We've got steel mills asking for a station that welds nameplates to the ends of bar bundles, so nobody has to stand next to hot bar with a stud gun. What I want is a six-axis robot arm on a pedestal, with cameras at the tool to find the bars. The gun, the tag printer and the controller are bought separately, so leave them out. Plan on 100 stations a year. The station, as you design it, should cost us no more than about €35,000 to make.

The tool weighs 45 kg with the cameras, with its centre of gravity up to 150 mm ahead of the mounting face and 100 mm off its axis. It mounts on the ISO 9409-1 round pattern: 80 mm circle, 50 mm pilot, 8 mm pin, but with six M10. Bundles arrive in front. The wrist has to get 1.7 m out from the turning axis, anywhere from 0.8 to 2.0 m above the floor. The arm must turn half a turn each way, because every mill puts the printer somewhere else, and the tool must roll a full turn each way. I need at least 150 degrees a second on the three big axes and 220 on the wrist, and it should come back to the same spot within 0.5 mm.

The pedestal goes on a 900 x 900 mm plinth, flush with the floor, with M20 anchors, and a walkway starts 700 mm behind the turning axis. Mill cranes at that spot lift 1,000 kg, and that's for the whole station. Power is 400 V three-phase. Expect scale dust, weld spatter and 5 to 45 °C; loose cables don't last there, so keep them covered. Mills buy on uptime, and their own fitters do the repairs. If power drops with the arm over a bundle, one person must be able to free one joint at a time at the machine.

**Design reasoning**

**1. What 45 kg at arm's length asks of each axis**

The tool weighs 45 × 9.81 = 441 N. The links are 900 mm from shoulder to elbow, then 960 forward and 145 up to the wrist centre, then 135 to the flange. I size for the fully stretched arm. The load then sits 900 + √(1245² + 245²) = 2,169 mm from the shoulder and asks 957 N·m. I estimate 177 kg of arm beyond the shoulder, centred 0.91 m out, which adds 1,580 N·m.

| Axis | Holding torque, N·m | Rated, N·m | Speed, deg/s |
|---|---|---|---|
| 1, turn | none | 1,500 | 175 |
| 2, shoulder | about 2,540 | 2,730 | 175 |
| 3, elbow | about 950 | 1,100 | 175 |
| 4, forearm roll | about 140 | 170 | 250 |
| 5, tilt | about 140 | 160 | 250 |
| 6, tool roll | 44 | 82 | 360 |

Own weights are estimates. The shoulder is the tight one, and it steers several choices below.

**2. A pedestal that lifts the shoulder to 1,474 mm**

With the arm on the floor, the shoulder would sit at 570 mm. A point 1.7 m out and 2.0 m up would then be √(1520² + 1430²) = 2,087 mm away, and the arm spans 1,871. A 905 mm pedestal brings the worst corner of the work space to 1,663 mm.

A concrete block of that size weighs about 0.8 × 0.78 × 0.905 × 2,400 = 1,360 kg, which the crane can't lift. So the pedestal is a welded S235 column, 508 mm across with an 8 mm wall, between a 20 mm floor plate and a 40 mm top plate. At the shoulder's peak of 7,000 N·m the column sees 7×10⁶ / 1.55×10⁶ = 4.5 MPa in bending. Thin steel panels close it and come off for access to the anchors.

The foot stands on three machined pads, because three can't rock.

**3. Half a turn each way, with a hard stop**

A fixed 30 mm post would stop the frame's 48 mm pin at about 170 degrees. The post is therefore part of a dog that slides along a slot. Nearly two degrees past half a turn, the dog meets a crush damper, which must stop an estimated 2.9 kJ in the stretched arm at full speed. One of 42 kN × 60 mm = 2.5 kJ would count on the dog's friction, and that varies. So the damper is sized to take it alone: 45 kN × 75 mm = 3.4 kJ, about 16 % over the estimate. At 42 kN it would need 80 mm, and the slot's end wall would stand out past the foot's side. A motor still pushing at its 3,750 N·m peak would add 1.4 kJ over the 21 degrees of crushing, so the drive must be shown to cut out first, or the damper must grow. A crushed damper is replaced, which is a fair price for a rare event.

The axis 1 motor stands beside the centre line and drives through 96/38 gears and a hollow 35:1 reducer. This leaves the middle free for the harness.

**4. Ratios and motors**

Axis 2 uses a 4.5 kW, 20 N·m servo and a 161:1 cycloidal reducer: 20 × 161 × 0.85 = 2,737 N·m. A 100:1 unit would be faster but would give only 1,700. Axis 1 takes the same motor, and axes 5 and 6 share another type, so there are fewer spares to buy and stock. The brake holds 32 × 161 = 5,150 N·m at the shoulder.

The reducers' own bearings carry axes 1 to 3. Their tilting capacity must be confirmed with the supplier at these loads.

**5. Iron for the frame, lower arm and tube, aluminium for the upper housings**

The lower arm stands on one side of the frame. A fork would need a second bearing in line at each joint and would straddle the harness. One-sided loading twists the arm, so it is a closed, hollow section in ductile iron with 9 mm walls. The forearm tube is iron too. Between its bearings it is 109 mm outside and about 94 inside; even the elbow's full 3,000 N·m peak gives about 54 MPa there.

The elbow housing, nose and wrist housing are aluminium A356. The elbow housing alone holds an estimated 3.7 litres of metal. In iron it would weigh some 16 kg more and take about 150 N·m of the shoulder's 190 N·m reserve.

**6. Wrist motors at the elbow**

Motors 5 and 6 could sit in the wrist. Their 6.2 kg would move 0.92 m outward and cost another 56 N·m at elbow and shoulder, and the wrist would grow. They stay under the elbow cover instead, and drive two concentric shafts in the forearm. Mitre gears and belts take the drives to the tilt axis, where a 100:1 strain wave reducer tilts the head. A 67:1 cycloidal reducer turns the flange. Its tilting rating is 500 N·m, against less than 100 from the tool's weight.

Axis 4 turns through an 18/75 spur pair. An eccentric sleeve sets its play to 0.02 mm, which is 0.9 arcmin at the 75 mm pitch radius. The planetary head adds 2/4.17 = 0.5. Together they move a load 302 mm off the axis by 0.12 mm.

**7. Cables, and freeing a joint**

The harness rises through axis 1 inside a steel sleeve and climbs inside the lower arm. Brackets leave 600 mm free at axis 1, so half a turn twists it 300 degrees a metre; the cables allow 360. Where it loops outside at shoulder and elbow, a slit hose covers it. Spatter-proof sleeves are wrapped round the short cable ends at the axis 1 and 2 motors and at the cabinet's glands.

No cable passes inside axis 4, so the roll can reach 400 degrees. The price is a camera lead that runs outside the forearm in two coils, in a sleeve of its own.

Sockets sit low at the back of the foot, with the terminal cabinet above them. A selector and a push button at the same place open one brake at a time from a 24 V line that no stop switches. A battery in the cabinet feeds that line, so it works with the controller dead. Cable slack lets the connector plate draw out 150 mm for a change of the resolvers' battery.

**8. How the pieces are made**

- **Large housings:** sand castings with 3 mm on machined faces. At 100 a year and €35,000 a station, dies don't pay and milling from solid wastes metal. Heavy bosses need chills or risers, so first castings are cut open.
- **Panels, cabinet, guard:** laser-cut and folded steel, powder-coated.
- **Shafts, flange, pins:** turned 42CrMo4, with ground bearing seats. The two slim 10 mm shafts are cut from hardened, ground shafting.
- **Spur gears:** hobbed last from tempered steel, so no quench distorts the teeth.
- **Bought:** motors, reducers, bearings, mitre gears, belts, seals, cameras.

**9. Assembly and service**

1. Weld the pedestal, machine its top, coat it and hang the panels.
2. Join frame, reducer 1 and foot, then set them on two dowels and six M16 screws.
3. Fit the axis 1 and 2 drives, then hoist on the lower arm.
4. Build forearm and elbow on a bench, each wrist motor with its belt, and bolt them to the lower arm.
5. Bolt on the wrist with its head and reducers; add cross shafts, belts and covers.
6. Pull in and clamp the harness, fill with oil, close up.
7. Add cabinet and camera box, and sleeve the outside cables; calibrate and test the brakes.

Elbow belts tighten by sliding their motors, without opening the oil bath.

**10. Check against the brief**

- **45 kg at the stated offsets:** holding torque not yet shown. The shoulder's 7 % reserve at full stretch rests on estimated arm weights and leaves out the motor's loss of torque at 45 °C. Both must be worked out before release, and a stronger motor fitted if they use it up. The reducers' tilting capacity is to be confirmed.
- **Reach:** met; 1,663 mm needed, 1,871 available.
- **Half a turn; full tool roll:** met by the joints, ±180 and ±400 degrees. How the camera lead wraps, with the gun on its bracket, is to be tested.
- **Speed:** the motors reach 175 and at least 250 deg/s; under full load to be tested. Lifting the stretched arm at 150 deg/s takes 2,540 × 2.62 / 0.85 = 7.8 kW from a motor rated at 4.5, so it can last only moments; the elbow takes 2.9 from 2.4. The load over a welding cycle must be calculated before patterns are ordered, and larger motors chosen if it exceeds these ratings.
- **0.5 mm repeatability:** to be tested. At 1.7 m out it allows axis 1 only 1 arcmin, so the suppliers' figures for the reducers' play must be added up first.
- **Plinth:** met, 800 × 780 mm, with holes for M20 anchors. Their pull on the concrete is still to be calculated.
- **Walkway:** met with the cabinet shut; its lock ends 596 mm behind the axis. The open door swings about 320 mm into the walkway, which the buyer must still allow, or it has to be lifted off; and the arm can reach over the walkway, so the site plan that goes with each station sets a fence there and on every other side open to people; stops on the foot's lugs don't replace it. Its gate, behind the cabinet so that the door can open, cuts the drives, and the controller is ordered with a safety-rated zone that stops the arm short of fence and cabinet.
- **1,000 kg:** 820 kg budgeted, and the estimated pieces come to about 870, 50 over. That leaves 130 kg for gun, bracket, oil and slings, which must be added up before the first lift. To be weighed.
- **400 V:** met for the motors. The cabinet also needs 230 V, which the controller must supply.
- **Dust, spatter, 45 °C:** to be tested.
- **Covered cables:** met by hose at shoulder and elbow, and by sleeves at the axis 1 and 2 motors and at the cabinet's glands. The camera lead has a sleeve too, but stays a wear part; whether its coils still stretch is to be tested.
- **Freeing one joint:** met for the brakes. Whether one person can hold the button and guide the arm must be tried; if not, the button needs a lead. With the controller dead, the cabinet's battery holds one brake open for 1.1 Ah / 0.8 A = 1.4 hours. Axes 2 to 6 all hold weight and can sink when released, so arm and tool must be slung first. The drives of these five are ordered to short a dead motor's windings so that its joint sinks slowly, while axis 1 stays free to be pushed aside; until a test with 45 kg proves it, the sling stays.
- **Tool pattern:** met at the flange. The camera adapter uses all six threads, so the gun's bracket shares them: it is a 20 mm plate between flange and adapter, and repeats the flange's pilot and pin for the adapter. Six M10 × 45 screws and a second 8 mm pin come with the station; 45 − 20 − 10 leaves 15 mm of screw in the flange, as without the bracket. How the plate carries the gun past the camera box, with the bars still in the cameras' view, has to be worked out with the chosen gun.
- **Uptime, repairs by the mills' fitters:** not shown. The life of reducers, bearings and belts has to be calculated, and the main repairs timed.
- **€35,000:** not costed. Sand castings, folded sheet, shared motors and bought reducers serve it. Quotes for all bought parts, castings, machining and assembly must be added up before patterns are ordered.

Two more trade-offs come from the cabinet. The shoulder motor's corner swings at √(257² + 355²) = 438 mm, 10 mm clear of it. Its top is only 46 mm below the shoulder axis, so the lower arm must stay raised when it faces backward.

Fence, gate, safety zone, shorted windings and the gun's bracket, with its longer screws and second pin, stand outside the model that follows. They must be in place before a station runs.

design.py (build123d, millimetres) builds the pieces and their assembly, and ends with product, the parts list, where each made piece names the folder of its shop programs. Its other words: bodies: what moves as one, the first standing still; joins: how the copies of a body hold; joints: a tree, each at 0 in the pose drawn; stops: copies that meet at the end of a range; couples: gears, screws, belts and cables; cables: drawn only; order: each copy with the way it comes from, and how far; show: about six seconds of the product at work; stands: false if it is held, hung or bolted down; mounted: what a wall, door or bench holds; yearly: how many are made in a year; spec: the ratings, loads, sizes and flows of such a product; drives: what moves each axis; tools: tool points with their payload. Part 1 of 6:

FILE: design.py
"""Nameplate welding station: a six-axis arm with a camera box, on a pedestal.

The stud gun with its cables, the tag printer and the controller are units of their own, and are left out.
"""

import math
from functools import cache
from typing import NamedTuple

from build123d import *


# ---------------------------------------------------------------- axes and pose
PEDESTAL_H = 905
SEAT_DEPTH = 1  # machined seats of the foot in the top plate
SHOULDER_X, SHOULDER_Z = -180, 570
LOWER_ARM, ELBOW_OFFSET, FOREARM, FLANGE_OFFSET = 900, 145, 960, 135
POSE = {1: 0, 2: -2.5, 3: 9.5, 4: 4, 5: 4, 6: 19}  # the controller's angles
RANGE = {1: (-180, 180), 2: (-90, 150), 3: (-180, 75), 4: (-400, 400), 5: (-125, 120), 6: (-400, 400)}
SPEED = {1: 175, 2: 175, 3: 175, 4: 250, 5: 250, 6: 360}
PAYLOAD = 45  # kg, with the camera box

WORLD = Location()
BASE = Pos(0, 0, PEDESTAL_H - SEAT_DEPTH)
FRAME = BASE * Rot(0, 0, POSE[1])
ARM = FRAME * Pos(SHOULDER_X, 0, SHOULDER_Z) * Rot(0, -POSE[2], 0)
ELBOW = ARM * Pos(0, 0, LOWER_ARM) * Rot(0, -POSE[3], 0)
WRIST = ELBOW * Pos(-FOREARM, 0, ELBOW_OFFSET) * Rot(POSE[4], 0, 0)
TILT = WRIST * Rot(0, -POSE[5], 0)
TOOL = TILT * Rot(POSE[6], 0, 0)

# ---------------------------------------------------------------- standards
X, Y, Z = Vector(1, 0, 0), Vector(0, 1, 0), Vector(0, 0, 1)
PITCH = {3: 0.5, 4: 0.7, 5: 0.8, 6: 1, 8: 1.25, 10: 1.5, 12: 1.75, 16: 2}
TAP_DRILL = {3: 2.5, 4: 3.3, 5: 4.2, 6: 5, 8: 6.8, 10: 8.5, 12: 10.2, 16: 14}
CLEARANCE = {3: 3.4, 4: 4.5, 5: 5.5, 6: 6.6, 8: 9, 10: 11, 12: 13.5, 16: 17.5}
COUNTERBORE = {3: 6.5, 4: 8, 5: 10, 6: 11, 8: 15, 10: 18, 12: 20, 16: 26}
HEAD = {3: 5.5, 4: 7, 5: 8.5, 6: 10, 8: 13, 10: 16, 12: 18, 16: 24}  # ISO 4762
BUTTON_HEAD = {4: 7.6, 5: 9.5, 6: 10.5, 8: 14}  # ISO 7380
HEX_KEY = {3: 2.5, 4: 3, 5: 4, 6: 5, 8: 6, 10: 8, 12: 10, 16: 14}
KEY = {10: (3, 3, 1.8), 12: (4, 4, 2.5), 16: (5, 5, 3), 20: (6, 4, 2), 22: (6, 6, 3.5), 32: (10, 8, 5)}  # DIN 6885: width, height, depth in the shaft
KEY_LENGTH = 12
PLAY = 0.04  # comes off a pilot's diameter
TIGHT, SLIP = 0.02, 0.02  # interference and play of bearing rings
WARM_TIGHT = 0.0006  # interference of a large ring in aluminium, as a share of its diameter: a third of it is left at 60 C
SMALL_JOURNAL = 0.01  # interference of inner rings up to 20 mm: ISO 286 k5
HUB_PLAY = 0.015  # a bought hub's bore lies this far up its H7
CORD, GROOVE_DEPTH, GROOVE_WIDTH = 2.5, 1.9, 3.4  # O-rings to ISO 3601: squeezed by 24 %, in grooves filled to 76 %
LEAD = 0.5  # lead-in chamfer
SEAL_LEAD, SEAL_LEAD_ANGLE = 3, 20  # the lead-in that an O-ring or a lip passes
SEAL_LEAD_WIDTH = SEAL_LEAD * math.tan(math.radians(SEAL_LEAD_ANGLE))
REAM_STOCK, REAMER_LEAD = 0.2, 1.5
STOCK = 3  # on the machined faces of castings


# ---------------------------------------------------------------- features that pieces share
def facing(way, at=(0, 0, 0), turn=0):
    """A plane through at whose z points along way."""
    way = Vector(way).normalized()
    across = Y if abs(way.X) > 0.99 else (X - way * way.X).normalized()
    return Plane(Vector(at), across, way).location * Rot(0, 0, turn)


def on_x(x, spots):
    return tuple(Vector(x, y, z) for y, z in spots)


def on_y(y, spots):
    return tuple(Vector(x, y, z) for x, z in spots)


def on_z(z, spots):
    return tuple(Vector(x, y, z) for x, y in spots)


def polar(r, angle, centre=(0, 0)):
    return centre[0] + r * math.cos(math.radians(angle)), centre[1] + r * math.sin(math.radians(angle))


def ring(r, count, start=0, centre=(0, 0)):
    return [polar(r, start + 360 * k / count, centre) for k in range(count)]


def four(u, v, centre=(0, 0)):
    return [(centre[0] + a * u, centre[1] + b * v) for a, b in ((1, 1), (-1, 1), (-1, -1), (1, -1))]


def turned_to(place, way):
    return (place * Pos(way)).position - place.position


class Bolts(NamedTuple):
    """A screwed joint: where the heads bear, the way out of the work, and the thickness that is clamped."""

    seats: tuple
    way: Vector
    size: int
    length: int
    grip: float
    sink: float = 0  # height of the counterbore over the seat
    standard: str = "ISO4762"

    def within(self, place):
        back = place.inverse()
        return self._replace(seats=tuple((back * Pos(p)).position for p in self.seats), way=turned_to(back, self.way))

    def places(self):
        return [facing(self.way, p) for p in self.seats]

    @property
    def mouths(self):
        return [p - self.way * self.grip for p in self.seats]

    @property
    def thread_depth(self):
        return self.length - self.grip + 2 * PITCH[self.size]

    @property
    def drill_depth(self):
        return self.thread_depth + 3 * PITCH[self.size]

    def from_behind(self, wall):
        """The same tapped holes, made through a wall from its other side."""
        return Bolts(tuple(p - self.way * wall for p in self.mouths), -self.way, self.size, wall, 0)

    def threads(self):
        return [{"male": False, "d": self.size, "pitch": PITCH[self.size], "from": p, "to": p - self.way * self.thread_depth} for p in self.mouths]


class Cut(NamedTuple):
    """A machined bore, pocket or face: all over its floor is taken away, within a diameter or an outline."""

    floor: Location
    shape: object
    height: float
    island: float = 0  # diameter of a spigot that is left standing
    fit: bool = False  # a seat: it gets a finish pass and a lead-in at this height over the floor
    sealed: bool = False  # an O-ring goes into it, over the long lead-in


class Drilling(NamedTuple):
    """Plain holes from their mouths inward."""

    mouths: tuple
    way: Vector
    d: float
    depth: float

    def within(self, place):
        back = place.inverse()
        return self._replace(mouths=tuple((back * Pos(p)).position for p in self.mouths), way=turned_to(back, self.way))


class Dowels(NamedTuple):
    """ISO 2338 pins across a joint face: half of each is pressed into one piece, and the other piece is set on from way."""

    spots: tuple
    way: Vector
    d: int
    length: int

    def places(self):
        return [facing(self.way, p - self.way * self.length / 2) for p in self.spots]

    def diamond_place(self):
        """The second pin's, with x along the line from the first."""
        first, second = self.spots
        return Plane(second - self.way * self.length / 2, second - first, self.way).location

    @property
    def seats(self):
        return Drilling(self.spots, self.way, self.d, self.length / 2)

    @property
    def sockets(self):
        return Drilling(self.spots, -self.way, self.d, self.length / 2)


def sync_mark(spot, way):
    """A drilled dot. Each axis is at zero, to well within a turn of its motor, where its dots or its dot and pointer line up."""
    return Drilling((Vector(spot),), way, 3, 1)


def rounded(corners):
    """The circles that round a polygon of (u, v, radius), anticlockwise; a hollow corner gets a negative radius."""
    circles = []
    for before, (u, v, r), after in zip(corners[-1:] + corners[:-1], corners, corners[1:] + corners[:1]):
        a, b = ((Vector(*p[:2]) - Vector(u, v)).normalized() for p in (before, after))
        centre = Vector(u, v) + (a + b).normalized() * (r / math.sin(math.radians(a.get_angle(b)) / 2))
        circles.append((centre.X, centre.Y, r if b.cross(a).Z > 0 else -r))
    return circles


def oblong(u0, u1, v0, v1, r):
    return rounded([(u1, v1, r), (u0, v1, r), (u0, v0, r), (u1, v0, r)])


def grown(circles, by):
    return [(u, v, r + by) for u, v, r in circles]


def outline(circles, place=WORLD):
    """The face inside a string drawn anticlockwise round circles of (u, v, radius)."""
    runs = []
    for (u0, v0, r0), (u1, v1, r1) in zip(circles, circles[1:] + circles[:1]):
        out = math.atan2(v1 - v0, u1 - u0) - math.acos((r0 - r1) / math.hypot(u1 - u0, v1 - v0))
        runs.append((Vector(*polar(r0, math.degrees(out), (u0, v0))), Vector(*polar(r1, math.degrees(out), (u1, v1)))))
    edges = []
    for (a, b), (c, _) in zip(runs, runs[1:] + runs[:1]):
        edges.append(Edge.make_line(a, b))
        if (c - b).length > 1e-6:
            edges.append(Edge.make_tangent_arc(b, b - a, c))
    return Face(Wire(edges)).moved(place)


def disc(d, place=WORLD):
    return Face(Wire.make_circle(d / 2)).moved(place)


def figure(shape, place=WORLD):
    return outline(shape, place) if isinstance(shape, list) else disc(shape, place)


def side_plane(y):
    """Sketches on it are in (x, z)."""
    return facing(-Y, (0, y, 0))


def end_plane(x):
    """Sketches on it are in (y, z)."""
    return facing(X, (x, 0, 0))


def pad(shape, place, height, edge=0, draft=0):
    """A boss that rises from place, along its z or against it, with draft and a rounded top edge."""
    way = turned_to(place, Z) * math.copysign(1, height)
    face = figure(shape, place)
    with BuildPart() as boss:
        extrude(face if face.normal_at().dot(way) > 0 else -face, abs(height), taper=draft)
        if edge:
            fillet(boss.faces().sort_by(Axis((0, 0, 0), way))[-1].edges(), edge)
    return boss.part


def spun(profile, place=WORLD):
    """A solid of revolution through (radius, z); a third number rounds that corner."""
    with BuildPart() as part:
        revolve(outline(rounded([(*p, 0)[:3] for p in profile]), Plane.XZ.location), Axis.Z)
    return part.part.moved(place)


def sleeve(bore, outside, z0, z1, lead=0):
    """The profile of a ring, with its outer edges broken."""
    r = outside / 2
    return [(bore / 2, z0), *([(r - lead, z0), (r, z0 + lead), (r, z1 - lead), (r - lead, z1)] if lead else [(r, z0), (r, z1)]), (bore / 2, z1)]


def sink_holes(points, way, d, depth):
    extrude([disc(d, facing(way, p)) for p in points], depth, dir=-way, mode=Mode.SUBTRACT)


def drill(*drillings):
    for holes in drillings:
        sink_holes(*holes)


def ream(*drillings):
    """Blind holes for dowels: the reamer runs past the pin, and the drill past the reamer."""
    for h in drillings:
        drill(h._replace(depth=h.depth + REAMER_LEAD), h._replace(d=h.d - REAM_STOCK, depth=h.depth + h.d / 3))


def dimple(*drillings):
    """Blind holes that keep the drill's point."""
    for h in drillings:
        r = h.d / 2
        add([spun([(0, -h.depth - 0.6 * r), (r, -h.depth), (r, 0), (0, 0)], facing(h.way, p)) for p in h.mouths], mode=Mode.SUBTRACT)


def ream_in_jig(*drillings):
    dimple(*(h._replace(depth=h.depth + REAMER_LEAD) for h in drillings))


def clear(*joints):
    """Clearance holes and counterbores in the clamped piece."""
    for b in joints:
        sink_holes([p + b.way * (b.sink + STOCK) for p in b.seats], b.way, CLEARANCE[b.size], b.grip + b.sink + STOCK)
        if b.sink:
            sink_holes(b.seats, -b.way, COUNTERBORE[b.size], b.sink)


def tap(*joints):
    """Tapped holes in the piece that the screws go into."""
    for b in joints:
        sink_holes(b.mouths, b.way, b.size, b.thread_depth)
        sink_holes(b.mouths, b.way, TAP_DRILL[b.size], b.drill_depth)


def machine(cuts):
    for cut in cuts.values():
        face = figure(cut.shape, cut.floor)
        extrude(face - disc(cut.island, cut.floor) if cut.island else face, cut.height, dir=turned_to(cut.floor, Z), mode=Mode.SUBTRACT)
    for cut in cuts.values():
        if cut.fit and not cut.island and not isinstance(cut.shape, list):
            r, top = cut.shape / 2, cut.fit
            deep, wide = (SEAL_LEAD, SEAL_LEAD_WIDTH) if cut.sealed else (LEAD, LEAD)
            add(spun([(r - 1, top - deep), (r, top - deep), (r + wide, top), (r - 1, top)], cut.floor), mode=Mode.SUBTRACT)


def key_slot(d, z, length=KEY_LENGTH):
    """The keyseat in a shaft along z; it faces +x."""
    width, _, depth = KEY[d]
    reach = (length - width) / 2
    return Cut(facing(X, (d / 2 - depth, 0, z)), [(0, -reach, width / 2), (0, reach, width / 2)], depth + 1, fit=depth)


def keyway(d, z0, z1):
    width, height, depth = KEY[d]
    extrude(outline(oblong(0, d / 2 - depth + height + 0.2, -width / 2, width / 2, 0), Pos(0, 0, z0)), z1 - z0, mode=Mode.SUBTRACT)


def add_key(d, z, length):
    seat = key_slot(d, z, length)
    extrude(outline(grown(seat.shape, -0.01), seat.floor), KEY[d][1], dir=X)


def seal_groove(bore, place=WORLD):
    """The groove of an O-ring, in a face that looks along the z of place."""
    add(spun(sleeve(bore - 0.2, bore - 0.2 + 2 * GROOVE_WIDTH, -GROOVE_DEPTH, 0), place), mode=Mode.SUBTRACT)


def pilot_groove(bore, z):
    """The groove of an O-ring round a pilot that goes into this bore; z is its middle."""
    add(spun(sleeve(bore - 2 * GROOVE_DEPTH, bore, z - GROOVE_WIDTH / 2, z + GROOVE_WIDTH / 2)), mode=Mode.SUBTRACT)


def set_screw(size, length, bore, outside, z):
    """It bears on the shaft, a quarter turn from the key; the seat is its top."""
    return Bolts((Vector(0, bore / 2 + length, z),), Y, size, length, length - (outside - bore) / 2, standard="ISO4026")


def tap_through(screw):
    sink_holes([p + screw.way * 2 for p in screw.mouths], screw.way, screw.size, screw.length - screw.grip + 4)


class Flange(NamedTuple):
    """A leg bent up from the edge a to b of a sheet; its outline and holes are in (along, out)."""

    a: tuple
    b: tuple
    shape: list
    holes: tuple = ()
    angle: float = 90


class Sheet(NamedTuple):
    """A sheet piece; the bends have one thickness as their inside radius."""

    t: float
    shape: object
    holes: tuple = ()  # (u, v, diameter or outline)
    flanges: tuple = ()


def leg(a, b, reach, taper=0, holes=()):
    long = math.dist(a, b)
    return Flange(a, b, rounded([(0, 0, 0), (long, 0, 0), (long - taper, reach, 2), (taper, reach, 2)]), tuple(holes))


def pierced(shape, holes, place=WORLD):
    face = figure(shape, place)
    for u, v, hole in holes:
        face -= figure(hole, place * Pos(u, v))
    return face


def flange_plane(sheet, flange):
    along = (Vector(*flange.b) - Vector(*flange.a)).normalized()
    out = (-Z).rotate(Axis((0, 0, 0), -along), flange.angle)
    return Plane(Vector(*flange.a) + out * sheet.t + Z * 2 * sheet.t, along, out).location


def folded(sheet):
    with BuildPart() as part:
        extrude(pierced(sheet.shape, sheet.holes), sheet.t, dir=Z)
        for flange in sheet.flanges:
            a, b, up = Vector(*flange.a), Vector(*flange.b), Z * sheet.t
            revolve(Face(Wire.make_polygon([a, b, b + up, a + up])), Axis(b + up * 2, a - b), flange.angle)
            place = flange_plane(sheet, flange)
            extrude(pierced(flange.shape, flange.holes, place), sheet.t, dir=turned_to(place, Z))
    return part.part


def holes_for(bolts, place, d=None):
    return tuple((p.X, p.Y, d or CLEARANCE[bolts.size]) for p in bolts.within(place).seats)


def tooth_flank(module, teeth, backlash):
    """Root, middle and tip of an involute flank, as (radius, angle from the tooth's centre line)."""
    pitch = module * teeth / 2
    base = pitch * math.cos(math.radians(20))
    involute = lambda r: math.tan(angle := math.acos(min(base / r, 1))) - angle
    half = lambda r: math.degrees((math.pi * module / 2 - backlash) / (2 * pitch) + involute(pitch) - involute(r))
    root, tip = pitch - 1.25 * module, pitch + module
    start = max(root, base)
    return [(r, half(r)) for r in ([root] if root < base else []) + [start, (start + tip) / 2, tip]]


def toothed(flank, teeth, point):
    """The rim of a gear; point(radius, angle from the tooth's centre line, the tooth's angle) places it."""
    edges = []
    for k in range(teeth):
        at = 360 * k / teeth
        for side in (-1, 1):
            run = [point(r, side * a, at) for r, a in flank]
            edges += [Edge.make_line(*run[:2])] * (len(run) > 3) + [Edge.make_three_point_arc(*run[-3:])]
        (root, low), (tip, high) = flank[0], flank[-1]
        edges += [Edge.make_line(point(tip, -high, at), point(tip, high, at)), Edge.make_line(point(root, low, at), point(root, -low, at + 360 / teeth))]
    return Wire(edges)


class Spur(NamedTuple):
    module: float
    teeth: int
    z0: float
    z1: float
    backlash: float = 0.08

    @property
    def tip(self):
        return self.module * (self.teeth + 2)


def cut_teeth(gear):
    rim = toothed(tooth_flank(gear.module, gear.teeth, gear.backlash), gear.teeth, lambda r, a, at: Vector(*polar(r, a + at), gear.z0))
    extrude(disc(gear.tip + 4, Pos(0, 0, gear.z0)) - Face(rim), gear.z1 - gear.z0, dir=Z, mode=Mode.SUBTRACT)


# ---------------------------------------------------------------- bought parts
@cache
def make_screw(standard, size, length):
    r = size / 2
    if standard == "ISO4026":
        with BuildPart() as screw:
            add(spun([(0, -length), (r - LEAD, -length), (r, LEAD - length), (r, 0), (0, 0)]))
            with BuildSketch():
                RegularPolygon(r / 2, 6, major_radius=False)
            extrude(amount=-0.4 * length, mode=Mode.SUBTRACT)
        return screw.part
    if standard == "ISO4762":
        head, high, key = HEAD[size] / 2, size, HEX_KEY[size]
        crown = [(head, 0), (head, 0.9 * high), (head - 0.1 * high, high)]
    else:
        head, high, key = BUTTON_HEAD[size] / 2, 0.55 * size, 0.62 * size
        crown = [(head, 0), (head, 0.15 * high), (0.9 * head, 0.4 * high), (0.42 * head, high)]
    with BuildPart() as screw:
        add(spun([(0, -length), (r - LEAD, -length), (r, LEAD - length), (r, 0), *crown, (0, high)]))
        with BuildSketch(Plane.XY.offset(high)):
            RegularPolygon(key / 2, 6, major_radius=False)
        extrude(amount=-0.55 * high, mode=Mode.SUBTRACT)
    return screw.part


@cache
def make_ring(bore, outside, width, lead=0):
    """A washer, seal or bush that stands on z = 0."""
    with BuildPart() as part:
        add(spun(sleeve(bore, outside, 0, width, lead)))
    return part.part


def make_dowel(pins):
    return make_ring(0, pins.d, pins.length, pins.d / 10)


DIAMOND_TIGHT, DIAMOND_PLAY, DIAMOND_LAND = 0.02, 0.02, 1  # shank to ISO 286 p6, head f6


def make_diamond_pin(pins):
    """Its head bears on two lands only, so it stops a piece turning about the round dowel, and lets the holes' distance scatter."""
    side = [(DIAMOND_LAND / 2, -pins.d / 2), (pins.d / 3, 0), (DIAMOND_LAND / 2, pins.d / 2)]
    with BuildPart() as pin:
        add(make_dowel(pins._replace(d=pins.d - DIAMOND_PLAY)))
        with BuildSketch():
            Polygon(*side, *((-u, -v) for u, v in side), align=None)
        extrude(amount=pins.length, mode=Mode.INTERSECT)
        add(make_dowel(pins._replace(d=pins.d + DIAMOND_TIGHT, length=pins.length / 2)))
    return pin.part


class Bearing(NamedTuple):
    """One ring is pressed and the other slides, so that no fitting force goes through the balls."""

    name: str
    bore: float
    outside: float
    width: float
    inner_ring: float
    in_aluminium: bool = False  # a slow, large bearing, whose seat grows with heat: its outer ring is the pressed one
    snap: tuple = ()  # a snap ring in the outer ring: its diameter, and how far its two sides lie from the top face

    @property
    def journal(self):
        return self.bore + (-SLIP if self.in_aluminium else SMALL_JOURNAL)

    @property
    def seat(self):
        return self.outside + (-round(WARM_TIGHT * self.outside, 2) if self.in_aluminium else SLIP)

    def track(self, gap):
        """Where the rings part; the balls are drawn as a bead on the outer ring"""
        r, mid, half = self.inner_ring / 2, self.width / 2, self.width / 5
        return [(r + gap, 0), (r + gap, mid - half + gap), (r + gap - 1, mid - half + gap), (r + gap - 1, mid + half - gap), (r + gap, mid + half - gap), (r + gap, self.width)]

    def inner(self):
        r, edge = self.bore / 2, 0.3
        with BuildPart() as ring_part:
            add(spun([(r + edge, 0), *self.track(0), (r + edge, self.width), (r, self.width - edge), (r, edge)]))
        return ring_part.part

    def outer(self):
        with BuildPart() as ring_part:
            add(spun([*sleeve(0, self.outside, 0, self.width, 0.3)[1:-1], *self.track(0.03)[::-1]]))
            if self.snap:
                d, near, far = self.snap
                add(spun(sleeve(self.outside - 2, d, self.width - far, self.width - near)))
        return ring_part.part


TUBE_BEARING = Bearing("angular contact bearing 71822, 110 x 140 x 16", 110, 140, 16, 120, True)
TILT_BEARING = Bearing("sealed ball bearing 61816-2RS NR C4 with snap ring, 80 x 100 x 10", 80, 100, 10, 86, True, (104.4, 1.7, 2.8))  # its wide clearance takes up the tight seat
SHAFT_BEARING = Bearing("BEARING 6804", 20, 32, 7, 23.8)  # sealed on both sides, clearance C3
CROSS_BEARING = Bearing("BEARING 6001", 12, 28, 8, 17.1)  # sealed on both sides, clearance C3
NEEDLE, PINION_NEEDLE = (10, 14, 14), (25, 32, 12)  # HK1014-2RS and HK2512


@cache
def make_key(d):
    with BuildPart() as key:
        add_key(d, 0, KEY_LENGTH)
    return key.part


@cache
def make_plug():
    """A screw plug M12 with a bonded seal under its collar."""
    with BuildPart() as plug:
        add(spun([(0, -10), (5.5, -10), (6, -9.5), (6, 0), (9, 0), (9, 3), (8, 4), (0, 4)]))
        with BuildSketch(Plane.XY.offset(4)):
            RegularPolygon(3, 6, major_radius=False)
        extrude(amount=-6, mode=Mode.SUBTRACT)
    return plug.part


def plug_at(point, way):
    return Bolts((Vector(point),), way, 12, 10, 0)


class Motor(NamedTuple):
    """An AC servo with brake and resolver; z = 0 is its flange face, and the shaft points to +z."""

    name: str
    side: float
    length: float
    pilot: float
    shaft: int
    shaft_length: float
    hole: float  # the four flange holes lie this far out both ways
    bolt: int
    flange: float
    grams: int
    o_ring: float = 0  # bore of the ring in its flange, where it stands on oil
    centre: int = 0  # thread in the shaft's end, DIN 332
    gearhead: float = 0  # length of a planetary head, which is part of length

    def bolts(self, place, length):
        return Bolts(on_z(-self.flange, four(self.hole, self.hole)), -Z, self.bolt, length, self.flange).within(place.inverse())

    def draw_bolt(self, length, grip):
        return Bolts((Vector(0, 0, self.shaft_length + grip),), Z, self.centre, length, grip)

    @property
    def zones(self):
        """Where winding, brake, resolver and end cover begin."""
        rest = self.length - self.gearhead
        return [-self.gearhead - round(f * rest) for f in (0.1, 0.62, 0.8, 0.94)]

    @property
    def socket(self):
        """Where its cables go in, at the terminal box on the -x side."""
        return Vector(-self.side / 2 - 0.07 * self.side, 0, -0.8 * self.length)

    def receptacle(self, side):
        """The mouth of its plug for power and brake (1), or for the resolver (-1)."""
        return self.socket + Vector(0, side * 0.16, 0.1) * self.side

    def section(self):
        half, notch = self.side / 2, self.hole - HEAD[self.bolt] / 2 - 3
        corner = [(half, notch, 2), (notch, notch, HEAD[self.bolt] / 2 + 2), (notch, half, 2)]
        return rounded([(*polar(math.hypot(u, v), math.degrees(math.atan2(v, u)) + 90 * k), r) for k in range(4) for u, v, r in corner])


# Wound for 1.2 to 1.3 Nm/A, so that none induces more than 360 V at the top speed of its axis.
MAIN_MOTOR = Motor("AC servo motor 4.5 kW 400 V 16 A, 20 Nm, 4800 rpm at most, with 24 V brake 32 Nm and resolver", 154, 330, 130, 32, 58, 64, 10, 16, 21000, 136, 12)
ELBOW_MOTOR = Motor("AC servo motor 2.4 kW 400 V 6.5 A, 8.5 Nm, 4500 rpm at most, with 24 V brake 13 Nm and resolver", 110, 190, 95, 22, 45, 46, 8, 12, 8200, 98, 8)
ROLL_MOTOR = Motor("AC servo gearmotor 0.75 kW 400 V 2 A, 2.4 Nm, planetary 20:1 with 2 arcmin of play, with 24 V brake 4 Nm and resolver", 64, 225, 44, 16, 48, 26, 5, 8, 4300, 55, gearhead=65)
WRIST_MOTOR = Motor("AC servo motor 0.75 kW 400 V 2 A, 2.4 Nm, 5000 rpm at most, with 24 V brake 4 Nm and resolver", 72, 160, 50, 12, 42, 30, 5, 8, 3100)


@cache
def make_stator(m):
    winding, brake, seam, cover = m.zones
    half = m.side / 2
    with BuildPart() as stator:
        extrude(outline(oblong(-half, half, -half, half, 6)), -m.flange)
        extrude(outline(m.section()), cover)
        extrude(outline(oblong(-m.side, m.side, -m.side, m.side, 0), Pos(0, 0, seam)) - outline(grown(m.section(), -LEAD), Pos(0, 0, seam)), 1, dir=Z, mode=Mode.SUBTRACT)
        add(spun(sleeve(m.shaft, m.pilot - PLAY, -1, 3, LEAD)))
        add(pad(oblong(-half - 0.14 * m.side, -half + 1, -0.33 * m.side, 0.33 * m.side, 3), Pos(0, 0, cover), m.socket.Z - cover))
        for side in (-1, 1):
            add(pad(0.13 * m.side, Pos(m.receptacle(side)), -0.11 * m.side))
        add(spun([(0, cover), (0.38 * m.side, cover), (0.38 * m.side, brake), (0.26 * m.side, brake), (0.26 * m.side, winding), (m.shaft / 2 + 0.04, winding), (m.shaft / 2 + 0.04, 3), (0, 3)]), mode=Mode.SUBTRACT)
        clear(m.bolts(WORLD, 0))
        if m.o_ring:
            seal_groove(m.o_ring)
    return stator.part


def make_rotor(m, *draw_bolts):
    winding, brake, _, cover = m.zones
    r, drum = m.shaft / 2, 0.26 * m.side - 0.6
    with BuildPart() as rotor:
        add(spun([(0, cover + 1), (r, cover + 1), (r, brake + 0.1), (drum, brake + 0.1), (drum, winding - 0.1), (r, winding - 0.1), (r, m.shaft_length - LEAD), (r - LEAD, m.shaft_length), (0, m.shaft_length)]))
        add_key(m.shaft, m.shaft_length / 2 + 4, m.shaft_length - 12)
        tap(*draw_bolts)
    return rotor.part


@cache
def make_brake(m):
    _, brake, resolver, _ = m.zones
    with BuildPart() as part:
        add(spun(sleeve(m.shaft + 0.08, 0.76 * m.side, resolver, brake)))
    return part.part


@cache
def make_resolver(m):
    """The resolver in the motor's end cover."""
    cover, heads = m.zones[3], m.side / 26
    notch = m.hole - HEAD[m.bolt] / 2 - 8
    screws = four(notch, m.side / 2 - 1.2 * heads) + four(m.side / 2 - 1.2 * heads, notch)
    with BuildPart() as part:
        add(pad(m.section(), Pos(0, 0, cover), -m.length - cover + 2, 1.5))
        add(spun(sleeve(m.shaft + 1, 0.45 * m.side, cover, m.zones[2] - 3)))
        with BuildSketch(Plane.XY.offset(2 - m.length)):
            with Locations(*screws):
                Circle(heads / 2)
        extrude(amount=-2)
        with BuildSketch(Plane.XY.offset(-m.length)):
            with Locations(*screws):
                RegularPolygon(heads / 3, 6)
        extrude(amount=2, mode=Mode.SUBTRACT)
    return part.part


class Cycloid(NamedTuple):
    """A cycloidal reducer; z = 0 is the face that its case is bolted on by, and the carrier faces +z."""

    name: str
    spigot: float
    back: float
    rim: float
    flange: float
    nose: float
    nose_end: float
    carrier: float
    face: float
    centre: float  # bore of the carrier
    grams: int
    carrier_ring: float  # bores of its O-rings
    case_ring: float = 0

    @property
    def race(self):
        return min(self.spigot, self.nose) - 12

    @property
    def bearing_width(self):
        return round((self.back + self.nose_end) / 5)

    @property
    def bearing_heights(self):
        return -self.back + 2, self.nose_end - 10 - self.bearing_width


REDUCER_1 = Cycloid("hollow cycloidal reducer 35:1, 1500 Nm, bore 96", 300, 8, 346, 16, 306, 86, 250, 88, 124, 36000, 150, 304)
REDUCER_2 = Cycloid("cycloidal reducer 161:1, 3100 Nm", 240, 45, 295, 22, 250, 48, 200, 59, 30, 33000, 100, 245)
REDUCER_3 = Cycloid("cycloidal reducer 153:1, 1200 Nm, with motor flange", 170, 38, 206, 15, 166, 44, 140, 54, 24, 13500, 60)


def cycloid_case(c):
    race, (low, high) = c.race / 2, c.bearing_heights
    pins = [(race, high), (c.carrier / 2 + 1, high), (c.carrier / 2 + 1, low + c.bearing_width), (race, low + c.bearing_width)]
    spigot = (c.spigot - PLAY) / 2
    with BuildPart() as case:
        add(spun([(race, -c.back), (spigot - 1, -c.back), (spigot, 1 - c.back), (spigot, 0), (c.rim / 2, 0), (c.rim / 2, c.flange), (c.nose / 2, c.flange), (c.nose / 2, c.nose_end - 1), (c.nose / 2 - 1, c.nose_end), (race, c.nose_end), *pins]))
        if c.case_ring:
            seal_groove(c.case_ring, facing(-Z))
    return case.part


def cycloid_carrier(c):
    r = (c.carrier - PLAY) / 2
    with BuildPart() as carrier:
        add(spun([(c.centre / 2, 2 - c.back), (r, 2 - c.back), (r, c.face - 1), (r - 1, c.face), (c.centre / 2, c.face)]))
        seal_groove(c.carrier_ring, Pos(0, 0, c.face))
    return carrier.part


def make_main_bearing(c):
    return make_ring(c.carrier + PLAY, c.race, c.bearing_width)


def make_main_seal(c):
    """A radial shaft seal, drawn free: its lip is 1 % smaller than the carrier that it runs on."""
    heel, lip = c.carrier / 2 + 0.5, 0.99 * c.carrier / 2
    with BuildPart() as seal:
        add(spun([(heel, 0), (c.race / 2, 0), (c.race / 2, 8), (heel, 8), (lip, 4.5), (lip, 2)]))
    return seal.part


def input_gear(c, motor, flange, bolt):
    """The keyed sleeve that a bolt draws onto the shaft's end, and the pinion that reaches into the carrier."""
    r, hole = (motor.shaft + HUB_PLAY) / 2, CLEARANCE[bolt.size] / 2
    start, end = flange + 6, flange + motor.shaft_length
    with BuildPart() as gear:
        add(spun([(r, start), (r + 9, start), (r + 9, end + 7), (c.centre / 2 - 0.5, end + 7), (c.centre / 2 - 0.5, end + bolt.grip), (hole, end + bolt.grip), (hole, end), (r, end)]))
        keyway(motor.shaft, start, end)
    return gear.part


# ---------------------------------------------------------------- pedestal
HALF_X, HALF_Y, CORNER = 400, 390, 100
TOP_T, FLOOR_T, SKIN_T = 40, 20, 2
UNDER_TOP = PEDESTAL_H - TOP_T
SEAM_X, PANEL_GAP = 175, 3
COLUMN_D, COLUMN_WALL = 508, 8
RIB_T, RIB_REACH = 8, 170
ANCHORS = four(330, 190) + four(190, 325)  # for M20 anchors
PANEL_H, PANEL_LIP, PANEL_RETURN, PANEL_SCREW_IN = UNDER_TOP - SKIN_T, 32, 14, 22  # lips and returns
CLINCH_HOLE = 8.7  # M6 self-clinching nut
PAD_R, PAD_ANGLES, PAD_SPREAD, PAD_H = 318, (60, 180, 300), 38, 38
PAD_SEAT_D = 150
FOOT_SPOTS = [polar(PAD_SPREAD, a + side, polar(PAD_R, a)) for a in PAD_ANGLES for side in (90, -90)]
WASHER_16 = (17, 30, 3)
FOOT_BOLTS = Bolts(on_z(PAD_H - 6 + WASHER_16[2], FOOT_SPOTS), Z, 16, 60, PAD_H - 6 + WASHER_16[2])
FOOT_DOWELS = Dowels(on_z(0, [polar(PAD_R, a) for a in PAD_ANGLES[::2]]), Z, 16, 40)


def octagon(inset, rear_inset=0, r=3):
    x, y = HALF_X - inset, HALF_Y - inset
    front, rear = (CORNER - inset * math.tan(math.radians(30)) + more * math.sqrt(2) for more in (0, rear_inset))
    return rounded([(x, y - rear, r), (x - rear, y, r), (front - x, y, r), (-x, y - front, r), (-x, front - y, r), (front - x, -y, r), (x - rear, -y, r), (x, rear - y, r)])


def wall_place(a, b, top):
    """A panel's outer face stands on the line a to b; its own y points up to top, its z into the pedestal."""
    a, b = Vector(*a), Vector(*b)
    along = (b - a).normalized()
    return Plane((a + b) / 2 + Z * top, along, along.cross(Z)).location


def panel_screws(width):
    return (-width / 2 + 38, width / 2 - 38) if width > 135 else (-width / 2 + 30, width / 2 - 30)


def panel(width, returns=True, height=PANEL_H, hole=CLINCH_HOLE):
    """It hangs by its lip under the top plate; the returns stiffen it and end just above the floor plate."""
    bend = 2 * SKIN_T
    half = width / 2 - (bend if returns else 0)
    low, high = -height, -bend
    in_by = 4 if returns else 1
    lip = leg((half - in_by, high), (in_by - half, high), PANEL_LIP - bend, 0 if returns else PANEL_LIP - bend, [(half - in_by - u, PANEL_SCREW_IN - bend, hole) for u in panel_screws(width)])
    foot = low + FLOOR_T
    sides = (leg((half, foot), (half, high - 4), PANEL_RETURN - bend), leg((-half, high - 4), (-half, foot), PANEL_RETURN - bend)) if returns else ()
    return Sheet(SKIN_T, oblong(-half, half, low, high, 0), (), (lip, *sides))


FLAT_X, FLAT_Y = HALF_X - CORNER, HALF_Y - CORNER
SIDE_W, NARROW_W, END_W = FLAT_X + SEAM_X - PANEL_GAP, FLAT_X - SEAM_X - PANEL_GAP, 2 * FLAT_Y - PANEL_GAP
CORNER_W = round(CORNER * math.sqrt(2)) - 1
SIDE_PANEL, NARROW_PANEL, END_PANEL, CORNER_STRIP = panel(SIDE_W), panel(NARROW_W), panel(END_W), panel(CORNER_W, False)
CORNER_CAP = panel(CORNER_W, False, TOP_T + SKIN_T, CLEARANCE[6])
SIDE_AT = [wall_place((SEAM_X, -HALF_Y), (-FLAT_X, -HALF_Y), UNDER_TOP), wall_place((-FLAT_X, HALF_Y), (SEAM_X, HALF_Y), UNDER_TOP)]
NARROW_AT = [wall_place((FLAT_X, -HALF_Y), (SEAM_X, -HALF_Y), UNDER_TOP), wall_place((SEAM_X, HALF_Y), (FLAT_X, HALF_Y), UNDER_TOP)]
END_AT = [wall_place((HALF_X, FLAT_Y), (HALF_X, -FLAT_Y), UNDER_TOP), wall_place((-HALF_X, -FLAT_Y), (-HALF_X, FLAT_Y), UNDER_TOP)]
FRONT_CORNER_AT = [wall_place((-FLAT_X, -HALF_Y), (-HALF_X, -FLAT_Y), UNDER_TOP), wall_place((-HALF_X, FLAT_Y), (-FLAT_X, HALF_Y), UNDER_TOP)]
REAR_CORNER_AT = [wall_place((HALF_X, -FLAT_Y), (FLAT_X, -HALF_Y), UNDER_TOP - SKIN_T), wall_place((FLAT_X, HALF_Y), (HALF_X, FLAT_Y), UNDER_TOP - SKIN_T)]
CAP_AT = [place * Rot(0, 0, 180) for place in REAR_CORNER_AT]
PANELS = {"Side panel": (SIDE_W, SIDE_AT), "Narrow panel": (NARROW_W, NARROW_AT), "End panel": (END_W, END_AT), "Front corner": (CORNER_W, FRONT_CORNER_AT), "Rear corner": (CORNER_W, REAR_CORNER_AT)}
PANEL_NUT_AT = [place * facing(-Y, (u, -SKIN_T, PANEL_SCREW_IN)) for width, places in PANELS.values() for place in places for u in panel_screws(width)]
PANEL_BOLTS = Bolts(tuple(Vector(p.position.X, p.position.Y, PEDESTAL_H - 8) for p in PANEL_NUT_AT), Z, 6, 40, TOP_T - 8, 8)
FLOOR_PLATE = Sheet(FLOOR_T, octagon(SKIN_T + 0.5), ((0, 0, 440), *((x, y, 22) for x, y in ANCHORS)))
MAGNET = (12.9, 4.5)  # two hold the foot of each panel
MAGNET_AT = [place * Pos(u, FLOOR_T / 2 - place.position.Z, SKIN_T) for width, places in PANELS.values() for place in places for u in panel_screws(width)]
MAGNET_HOLES = [Drilling(((place * Pos(0, 0, 0.5)).position,), turned_to(place, -Z), 13, MAGNET[1]) for place in MAGNET_AT]
TOP_PLATE = Sheet(TOP_T, octagon(0, SKIN_T + 1.5), ((0, 0, 300),))
TOP_AT = Pos(0, 0, UNDER_TOP)
TOP_CUTS = {f"seat of pad {k + 1}": Cut(facing(Z, (*polar(PAD_R - 4, a), TOP_T - SEAT_DEPTH), a), oblong(-42, 42, -PAD_SEAT_D / 2, PAD_SEAT_D / 2, 16), SEAT_DEPTH) for k, a in enumerate(PAD_ANGLES)}
TOP_PANEL_BOLTS, TOP_FOOT_BOLTS, TOP_DOWEL_HOLES = PANEL_BOLTS.within(TOP_AT), FOOT_BOLTS.within(BASE.inverse() * TOP_AT), FOOT_DOWELS.seats.within(BASE.inverse() * TOP_AT)
COLUMN_H = UNDER_TOP - FLOOR_T
RIB = Sheet(RIB_T, rounded([(0, 12, 0), (12, 0, 0), (RIB_REACH, 0, 0), (RIB_REACH, 20, 5), (70, 230, 80), (70, COLUMN_H - 230, 80), (RIB_REACH, COLUMN_H - 20, 5), (RIB_REACH, COLUMN_H, 0), (12, COLUMN_H, 0), (0, COLUMN_H - 12, 0)]))
RIB_AT = [Rot(0, 0, a) * facing(-Y, (COLUMN_D / 2, RIB_T / 2, FLOOR_T)) for a in (45, 135, 225, 315)]


def make_floor_plate():
    with BuildPart() as plate:
        add(folded(FLOOR_PLATE))
        dimple(*MAGNET_HOLES)
    return plate.part


def make_column():
    with BuildPart() as column:
        with BuildSketch():
            Circle(COLUMN_D / 2)
            Circle(COLUMN_D / 2 - COLUMN_WALL, mode=Mode.SUBTRACT)
        extrude(amount=COLUMN_H)
    return column.part


def make_rib():
    return folded(RIB)


def make_top_plate():
    with BuildPart() as plate:
        add(folded(TOP_PLATE))
        machine(TOP_CUTS)
        clear(TOP_PANEL_BOLTS)
        tap(TOP_FOOT_BOLTS)
        ream_in_jig(TOP_DOWEL_HOLES)
    return plate.part


def make_side_panel():
    return folded(SIDE_PANEL)


def make_narrow_panel():
    return folded(NARROW_PANEL)


def make_end_panel():
    return folded(END_PANEL)


@cache
def make_corner_strip():
    return folded(CORNER_STRIP)


def make_corner_cap():
    return folded(CORNER_CAP)


def make_clinch_nut():
    with BuildPart() as nut:
        add(spun([(3, -0.9), (CLINCH_HOLE / 2, -0.9), (CLINCH_HOLE / 2, 0), (5.5, 0), (5.5, 4), (3, 4)]))
    return nut.part


# ---------------------------------------------------------------- foot
DRUM_R, DRUM_H, DECK_R, DECK_H, FOOT_WALL = 265, 120, 243, 156, 8
RIM_RELIEF = 3  # the foot stands on its three pads only, and a foam strip closes the gap under its rim
RIM_SEAL, BAND_H = (2 * DRUM_R - 12, 2 * DRUM_R, RIM_RELIEF), 24
TURRET_R, TURRET_H, TURRET_UNDER = 140, 190, 150
BOX_END, BOX_HALF, BOX_LOW, BOX_TOP = 452, 198, 27, 211
SLEEVE_D, SLEEVE_BORE, SLEEVE_FLANGE = 90, 78, 130
CARRIER_1_BOLTS = Bolts(on_z(TURRET_UNDER, ring(102, 12, 15)), -Z, 12, 60, TURRET_H - TURRET_UNDER)
SLEEVE_BOLTS = Bolts(on_z(TURRET_UNDER - 6, ring(56, 3)), -Z, 6, 16, 6)
PLATE_T, GUARD_T, SHELF_T = 5, 3, 12
ROOF_Z = 236
BOX_MID = (BOX_LOW + BOX_TOP) / 2
PLATE_SPOTS = four(BOX_HALF - 12, (BOX_TOP - BOX_LOW) / 2 - 12, (0, BOX_MID)) + [(-14, BOX_TOP - 10), (-24, BOX_LOW + 9)]
PLATE_BOLTS = Bolts(on_x(BOX_END + PLATE_T, PLATE_SPOTS), X, 6, 16, PLATE_T, standard="ISO7380")
ROOF_BOLTS = Bolts(on_z(ROOF_Z, [(290, -170), (290, 170)]), Z, 8, 16, GUARD_T, standard="ISO7380")
SHELF_BOLTS = Bolts(on_z(ROOF_Z + SHELF_T, [(420, y) for y in (-170, -75, 20, 115)]), Z, 8, 30, GUARD_T + SHELF_T)
STOP_R, STOP_D = 220, 48  # of the stop pin under the frame
STOP_LUG_ANGLES, STOP_LUG_Z = (165, 195, 225, 255, 285, 135, 105, 75), 174  # seats for the user's stops, which shorten the range of axis 1
STOP_LUG_BOLTS = Bolts(on_z(STOP_LUG_Z, [polar(11, a + side, polar(STOP_R, a)) for a in STOP_LUG_ANGLES for side in (90, -90)]), Z, 12, 15, 0)
# The stop pin pushes a dog along a slot. Two degrees past half a turn each way, the dog meets a crush damper. Without the dog's friction that takes 3.4 kJ
# in 21 degrees more, and with it the pin sees about 60 kN at most; the stretched arm at full speed has 2.9 kJ with its load and its rotor
DOG_D, DOG_WIDE, DOG_LONG, DOG_HEIGHT, DOG_TRAVEL, DOG_PLAY = 30, 46, 66, 76, 45, 0.3
CRUSH_D, CRUSH_LENGTH, CRUSH_STROKE, CRUSH_WALL = 30, 102, 75, 16
DOG_FLOOR, KEEPER_Z, KEEPER_T, KEEPER_HALF = DECK_H, 198, 10, 44
DOG_AT, KEEPER_AT = Pos(STOP_R, 0, DOG_FLOOR), Pos(STOP_R, 0, KEEPER_Z)
SLOT_END = DOG_TRAVEL + DOG_LONG / 2 + CRUSH_LENGTH
DOG_SLOT = oblong(-(DOG_WIDE + DOG_PLAY) / 2, (DOG_WIDE + DOG_PLAY) / 2, -SLOT_END, SLOT_END, 8)
DOG_BASE, DOG_COLLAR = oblong(-DOG_WIDE / 2, DOG_WIDE / 2, -DOG_LONG / 2, DOG_LONG / 2, 4), KEEPER_Z - DOG_FLOOR - DOG_PLAY
DOG_BLANK_D = 80
STOP_DOG = [*sleeve(0, DOG_BLANK_D, 0, DOG_COLLAR)[:-1], (DOG_D / 2 + 1, DOG_COLLAR), (DOG_D / 2, DOG_COLLAR + 1), *sleeve(0, DOG_D, 0, DOG_HEIGHT, 1)[3:]]
CRUSH_BOLTS = [Bolts((Vector(STOP_R, side * (SLOT_END + CRUSH_WALL), (DOG_FLOOR + KEEPER_Z) / 2),), Y * side, 8, 25, CRUSH_WALL) for side in (-1, 1)]
CRUSH_AT = [facing(-screw.way, screw.mouths[0]) for screw in CRUSH_BOLTS]
KEEPER_BOLTS = Bolts(on_z(KEEPER_Z + KEEPER_T, [spot for y in (20, 94, 168) for spot in four(33, y, (STOP_R, 0))]), Z, 8, 25, KEEPER_T, standard="ISO7380")
KEEPER_SLOT = [(0, side * (DOG_TRAVEL + CRUSH_STROKE), DOG_D / 2 + 1.5) for side in (-1, 1)]
KEEPER = Sheet(KEEPER_T, oblong(1 - KEEPER_HALF, KEEPER_HALF - 1, -SLOT_END - 8, SLOT_END + 8, 12), ((0, 0, KEEPER_SLOT),))
DRAIN_ANGLE, DRAIN_R, DRAIN_Z, WELL_R = 60, 168, 176, 54  # the oil of axis 1 runs out through the turret
DRAIN_1 = plug_at((*polar(DRAIN_R, DRAIN_ANGLE), DRAIN_Z), Vector(*polar(1, DRAIN_ANGLE)))

DRAIN_WAYS = [Drilling(DRAIN_1.seats, DRAIN_1.way, TAP_DRILL[12], DRAIN_R - WELL_R), Drilling(on_z(TURRET_H + 5, [polar(WELL_R + 1, DRAIN_ANGLE)]), Z, 8, TURRET_H + 5 - DRAIN_Z)]
POINTER_ANGLE, POINTER_R, POINTER_Z, POINTER_LENGTH, POINTER_T = 120, 184, 180, 95, 2
POINTER_1_AT = Rot(0, 0, POINTER_ANGLE) * facing(X, (POINTER_R, 0, POINTER_Z), 90)
POINTER_BOLTS = Bolts(on_z(POINTER_T, [(0, 0), (16, 0)]), Z, 5, 10, POINTER_T, standard="ISO7380")
POINTER = Sheet(POINTER_T, rounded([(-8, -8, 3), (POINTER_LENGTH - 20, -8, 3), (POINTER_LENGTH, -1, 0.5), (POINTER_LENGTH, 1, 0.5), (POINTER_LENGTH - 20, 8, 3), (-8, 8, 3)]), holes_for(POINTER_BOLTS, WORLD))
FOOT_BOSSES = {"seat of the drain plug": (DRAIN_ANGLE, DRAIN_R, DRAIN_Z - 12), "seat of the pointer": (POINTER_ANGLE, POINTER_R, POINTER_Z - 8.5)}
FOOT_FLANKS = {name: Cut(Rot(0, 0, a) * Pos(r, 0, z), oblong(0, 2 * STOCK, -17, 17, 0), 40) for name, (a, r, z) in FOOT_BOSSES.items()}
FEED_SPOT = (380, 100)  # of the cables to the cabinet
FEED_HOLE = Drilling(on_z(BOX_TOP, [FEED_SPOT]), Z, 20, FOOT_WALL + 2)
# One bracket in the foot and one in the frame clamp the harness; the 600 between them take the twist of axis 1
BRACKET_T, BRACKET_HALF, BRACKET_REACH, BRACKET_HOLE = 4, 42, 73, 68
BRACKET_BOLTS = Bolts(on_y(BRACKET_REACH - BRACKET_T, [(-12, 40), (12, 40)]), -Y, 6, 12, BRACKET_T)
BRACKET_FOLD = BRACKET_REACH - 2 * BRACKET_T
BRACKET = Sheet(BRACKET_T, rounded([(BRACKET_HALF, BRACKET_FOLD, 0), (-BRACKET_HALF, BRACKET_FOLD, 0), (-BRACKET_HALF, -BRACKET_HALF, 30), (BRACKET_HALF, -BRACKET_HALF, 30)]), ((0, 0, BRACKET_HOLE),),
                (leg((BRACKET_HALF, BRACKET_FOLD), (-BRACKET_HALF, BRACKET_FOLD), 42, 0, [(BRACKET_HALF - p.X, p.Z - 2 * BRACKET_T, CLEARANCE[6]) for p in BRACKET_BOLTS.seats]),))
RISER_X, RISER_Z = 282, RIM_RELIEF + FOOT_WALL + BRACKET_REACH
FOOT_BRACKET_AT = facing(X, (RISER_X, 0, RISER_Z), 180)
# At axes 2 and 3, two like halves are screwed together on a rubber entry, and then to the wall; they squeeze it by 1.5, with a gap still open
CLAMP_BORE, CLAMP_T, CLAMP_HALF, CLAMP_GAP, CLAMP_SQUEEZE, CLAMP_JAW = 32, 15, 33, 1, 1.5, 16
CLAMP_FOOT_BOLTS = Bolts(on_z(CLAMP_T, ring(26, 2, 90)), Z, 6, 25, CLAMP_T, standard="ISO7380")
CLAMP_BOLT = Bolts((Vector(24, CLAMP_JAW, CLAMP_T / 2),), Y, 6, 30, CLAMP_JAW + CLAMP_GAP / 2)
CLAMP_SIDE = [(CLAMP_HALF, CLAMP_GAP / 2, 0), (CLAMP_HALF, CLAMP_JAW, 2), (17, CLAMP_JAW, 1), (9, CLAMP_HALF + 1, 8)]
CLAMP_SHAPE = rounded(CLAMP_SIDE + [(-u, v, r) for u, v, r in CLAMP_SIDE[::-1]])
CLAMP = Sheet(CLAMP_T, CLAMP_SHAPE, ((0, 0, CLAMP_BORE),))
CLAMP_THREAD = CLAMP_BOLT.within(Rot(0, 0, 180))
CLAMP_FOOT_BOLT = CLAMP_FOOT_BOLTS._replace(seats=CLAMP_FOOT_BOLTS.seats[:1])
DECK_PLUGS = Bolts(on_z(DECK_H, ring(185, 4, 45)), Z, 10, 10, 0, standard="ISO4026")  # they close the holes of the machining fixture
EARTH_BOLT = Bolts((Vector(425, BOX_HALF, 110),), Y, 6, 16, 0)  # through the wall
FOOT_UNDERSIDE = {
    **{f"sole of pad {k + 1}": Cut(facing(-Z, (*polar(PAD_R - 4, a), 0), -a), oblong(-44, 44, -80, 80, 12), STOCK) for k, a in enumerate(PAD_ANGLES)},
    "seat of the screws and the sleeve": Cut(facing(-Z, (0, 0, TURRET_UNDER)), 2 * TURRET_R - 30, STOCK),
    "bore for the sleeve": Cut(facing(-Z, (0, 0, TURRET_H + 6)), SLEEVE_D, TURRET_H + 6 - TURRET_UNDER, fit=TURRET_H + 6 - TURRET_UNDER, sealed=True),
}
FOOT_TOP = {
    "top of the pilot": Cut(facing(Z, (0, 0, TURRET_H + 5)), 150, STOCK),
    "seat of reducer 1": Cut(facing(Z, (0, 0, TURRET_H)), 2 * TURRET_R + 10, 5 + STOCK, REDUCER_1.centre - PLAY, 5),
    **{f"roof boss {k + 1}": Cut(facing(Z, p), 34, STOCK) for k, p in enumerate(ROOF_BOLTS.mouths + SHELF_BOLTS.mouths)},
    **{f"spot face {k + 1}": Cut(facing(Z, p - Z * WASHER_16[2]), WASHER_16[1] + 3, 30) for k, p in enumerate(FOOT_BOLTS.seats)},
    **{f"stop lug {k + 1}": Cut(facing(Z, (*polar(STOP_R, a), STOP_LUG_Z), a), oblong(-26, 26, -28, 28, 11), STOCK) for k, a in enumerate(STOP_LUG_ANGLES)},
    "seat of the keeper": Cut(KEEPER_AT, oblong(-KEEPER_HALF - 6, KEEPER_HALF + 1, -SLOT_END - 22, SLOT_END + 22, 11), BOX_TOP + 1 - KEEPER_Z),
    "slot of the stop dog": Cut(DOG_AT, DOG_SLOT, KEEPER_Z - DOG_FLOOR, fit=KEEPER_Z - DOG_FLOOR),
}
FOOT_REAR = {"seat of the connector plate": Cut(end_plane(BOX_END), oblong(-BOX_HALF - 14, BOX_HALF + 14, BOX_LOW - 14, BOX_TOP + 14, 12), STOCK)}


def clamp_seat(place, wall):
    """The machined face that a harness clamp stands on, and the harness's hole."""
    return {"seat of the harness clamp": Cut(place, 2 * CLAMP_HALF + 4, STOCK), "hole of the harness": Cut(place * Pos(0, 0, -wall - 2), CLAMP_BORE, wall + 2, fit=wall + 2)}


def box_side(inset, end):
    return rounded([(120, RIM_RELIEF + inset, 0), (350, RIM_RELIEF + inset, 6), (372, BOX_LOW + inset, 6), (end, BOX_LOW + inset, 0), (end, BOX_TOP - inset, 0), (262, BOX_TOP - inset, 10), (215, DECK_H - 6 - inset, 10), (120, DECK_H - 6 - inset, 0)])


@cache
def foot_room():
    """The hollow under the deck and in the connector box."""
    under = DECK_H - 12
    with BuildPart() as room:
        add(spun([(0, -20), (DRUM_R - FOOT_WALL + 1, -20), (DRUM_R - FOOT_WALL - 2, DRUM_H - 3, 20), (DECK_R - 6, under, 10), (TURRET_R - 4, under), (TURRET_R - 10, TURRET_UNDER - STOCK), (SLEEVE_D / 2 - STOCK, TURRET_UNDER - STOCK), (SLEEVE_D / 2 - STOCK, TURRET_H + 30), (0, TURRET_H + 30)]))
        extrude(outline(box_side(FOOT_WALL, BOX_END + 25), side_plane(BOX_HALF - FOOT_WALL)), 2 * (BOX_HALF - FOOT_WALL), dir=-Y)
        for p in PLATE_BOLTS.mouths:
            add(pad(26, facing(-X, p + X * 30), 110), mode=Mode.SUBTRACT)
        for p in ROOF_BOLTS.mouths + SHELF_BOLTS.mouths:
            add(pad(28, facing(-Z, p), 34, 4), mode=Mode.SUBTRACT)
        add(pad(oblong(-KEEPER_HALF, KEEPER_HALF + 10, -BOX_HALF, BOX_HALF, 0), Pos(STOP_R, 0, under), BOX_TOP - under), mode=Mode.SUBTRACT)
    return room.part


@cache
def foot_skin():
    with BuildPart() as foot:
        add(spun([(0, RIM_RELIEF), (DRUM_R + 3, RIM_RELIEF), (DRUM_R + 2.5, BAND_H), (DRUM_R + 0.5, BAND_H + 3), (DRUM_R - 2, DRUM_H, 25), (DECK_R, DECK_H, 6), (TURRET_R + 14, DECK_H, 10), (TURRET_R, TURRET_H + STOCK), (66, TURRET_H + STOCK), (65, TURRET_H + 5 + STOCK), (0, TURRET_H + 5 + STOCK)]))
        extrude(outline(box_side(0, BOX_END + STOCK), side_plane(BOX_HALF)), 2 * BOX_HALF, dir=-Y)
        fillet([e for e in foot.edges().filter_by(Axis.X) if e.center().X > 300 and e.center().Z > BOX_TOP - 1], 8)
        for y in (-1, 1):
            add(pad(22, facing(-X, (BOX_END + STOCK, y * (BOX_HALF - 7), BOX_TOP - 16)), 130, 6))
        for a in PAD_ANGLES:
            turn = Rot(0, 0, a)
            add(pad(rounded([(PAD_R + 34, 68, 14), (230, 92, 0), (230, -92, 0), (PAD_R + 34, -68, 14)]), turn * Pos(0, 0, RIM_RELIEF), PAD_H - RIM_RELIEF, 4, 1.5))
            add(pad(oblong(PAD_R - 38, PAD_R + 32, -64, 64, 14), turn * Pos(0, 0, RIM_RELIEF), -RIM_RELIEF - STOCK))
            extrude(outline(rounded([(235, PAD_H - 5, 0), (PAD_R + 2, PAD_H - 5, 0), (DRUM_R - 8, DRUM_H + 8, 0), (235, DRUM_H + 8, 0)]), turn * side_plane(0)), 9, both=True)
        for a in STOP_LUG_ANGLES:
            add(pad(oblong(STOP_R - 21, STOP_R + 20, -22, 22, 8), Rot(0, 0, a) * Pos(0, 0, DECK_H - 6), STOP_LUG_Z + STOCK - DECK_H + 6, 2.5, 2))
        add(spun(sleeve(2 * DECK_R - 76, 2 * DECK_R - 24, DECK_H - 4, DECK_H + 15, 3)) & pad(oblong(-300, 40, -300, 300, 0), WORLD, 200))
        add(pad(26, Pos(*polar(DRUM_R - 14, 272), DRUM_H - 2), 34, 3, 2))
        add(pad(oblong(-KEEPER_HALF - 1, KEEPER_HALF, -SLOT_END - CRUSH_WALL, SLOT_END + CRUSH_WALL, 12), Pos(STOP_R, 0, DECK_H - 8), KEEPER_Z + STOCK - DECK_H + 8, 2))
        add(pad(grown(DOG_SLOT, -STOCK), DOG_AT * Pos(0, 0, STOCK), BOX_TOP - DOG_FLOOR), mode=Mode.SUBTRACT)
        add(pad(oblong(TURRET_R - 8, DRAIN_R + STOCK, -15, 15, 2), Rot(0, 0, DRAIN_ANGLE) * Pos(0, 0, DECK_H - 4), DRAIN_Z + 16 - DECK_H))
        add(pad(oblong(POINTER_R - 24, POINTER_R + STOCK, -12, 12, 2), Rot(0, 0, POINTER_ANGLE) * Pos(0, 0, DECK_H - 4), POINTER_Z + 28 - DECK_H))
        for p in ROOF_BOLTS.mouths + SHELF_BOLTS.mouths:
            add(pad(28, facing(Z, (p.X, p.Y, BOX_TOP - 4)), p.Z + STOCK - BOX_TOP + 4, 0, 2))
    return foot.part


def make_foot():
    with BuildPart() as foot:
        add(foot_skin())
        add(foot_room(), mode=Mode.SUBTRACT)
        machine(FOOT_UNDERSIDE | FOOT_TOP | FOOT_REAR | FOOT_FLANKS)
        clear(FOOT_BOLTS, CARRIER_1_BOLTS, *CRUSH_BOLTS)
        tap(SLEEVE_BOLTS, PLATE_BOLTS, ROOF_BOLTS, SHELF_BOLTS, EARTH_BOLT, DECK_PLUGS, STOP_LUG_BOLTS, KEEPER_BOLTS, DRAIN_1)
        tap(POINTER_BOLTS.within(POINTER_1_AT.inverse()), BRACKET_BOLTS.within(FOOT_BRACKET_AT.inverse()))
        drill(FEED_HOLE)
        dimple(*DRAIN_WAYS)
        ream_in_jig(FOOT_DOWELS.sockets)
    return foot.part


def make_stop_dog():
    with BuildPart() as dog:
        add(spun(STOP_DOG))
        extrude(outline(DOG_BASE), DOG_HEIGHT, mode=Mode.INTERSECT)
    return dog.part


def make_crush_damper():
    """A steel tube that folds up, with a cap at each end; it stands on z = 0."""
    r, screw = CRUSH_D / 2, CRUSH_BOLTS[0].within(CRUSH_AT[0])
    with BuildPart() as damper:
        add(spun(sleeve(0, CRUSH_D, 0, CRUSH_LENGTH, LEAD)))
        add(spun(sleeve(0, 2 * r - 5, 10, CRUSH_LENGTH - 3)), mode=Mode.SUBTRACT)
        tap(screw)
    return damper.part


def make_keeper():
    with BuildPart() as keeper:
        add(folded(KEEPER))
        clear(KEEPER_BOLTS.within(KEEPER_AT))
    return keeper.part


def make_pointer():
    return folded(POINTER)


def make_harness_bracket():
    return folded(BRACKET)


def make_harness_clamp():
    with BuildPart() as half:
        add(folded(CLAMP))
        clear(CLAMP_FOOT_BOLT, CLAMP_BOLT)
        tap(CLAMP_THREAD)
    return half.part


SLEEVE_AT = Pos(0, 0, TURRET_UNDER - 6)
SLEEVE_LENGTH, SLEEVE_R = 243, (SLEEVE_D - 0.15) / 2
SLEEVE_RING, SLEEVE_RING_Z = 86, 32
SLEEVE_NOSE, SLEEVE_TAPER = 85, 7  # it opens the lip of the deck seal at 20 degrees
CABLE_SLEEVE = [(SLEEVE_BORE / 2 + 2, 0), (SLEEVE_FLANGE / 2, 0), (SLEEVE_FLANGE / 2, 6), (SLEEVE_R, 6), (SLEEVE_R, SLEEVE_LENGTH - SLEEVE_TAPER), (SLEEVE_NOSE / 2, SLEEVE_LENGTH), (SLEEVE_BORE / 2 + 1, SLEEVE_LENGTH), (SLEEVE_BORE / 2, SLEEVE_LENGTH - 1), (SLEEVE_BORE / 2, 2)]
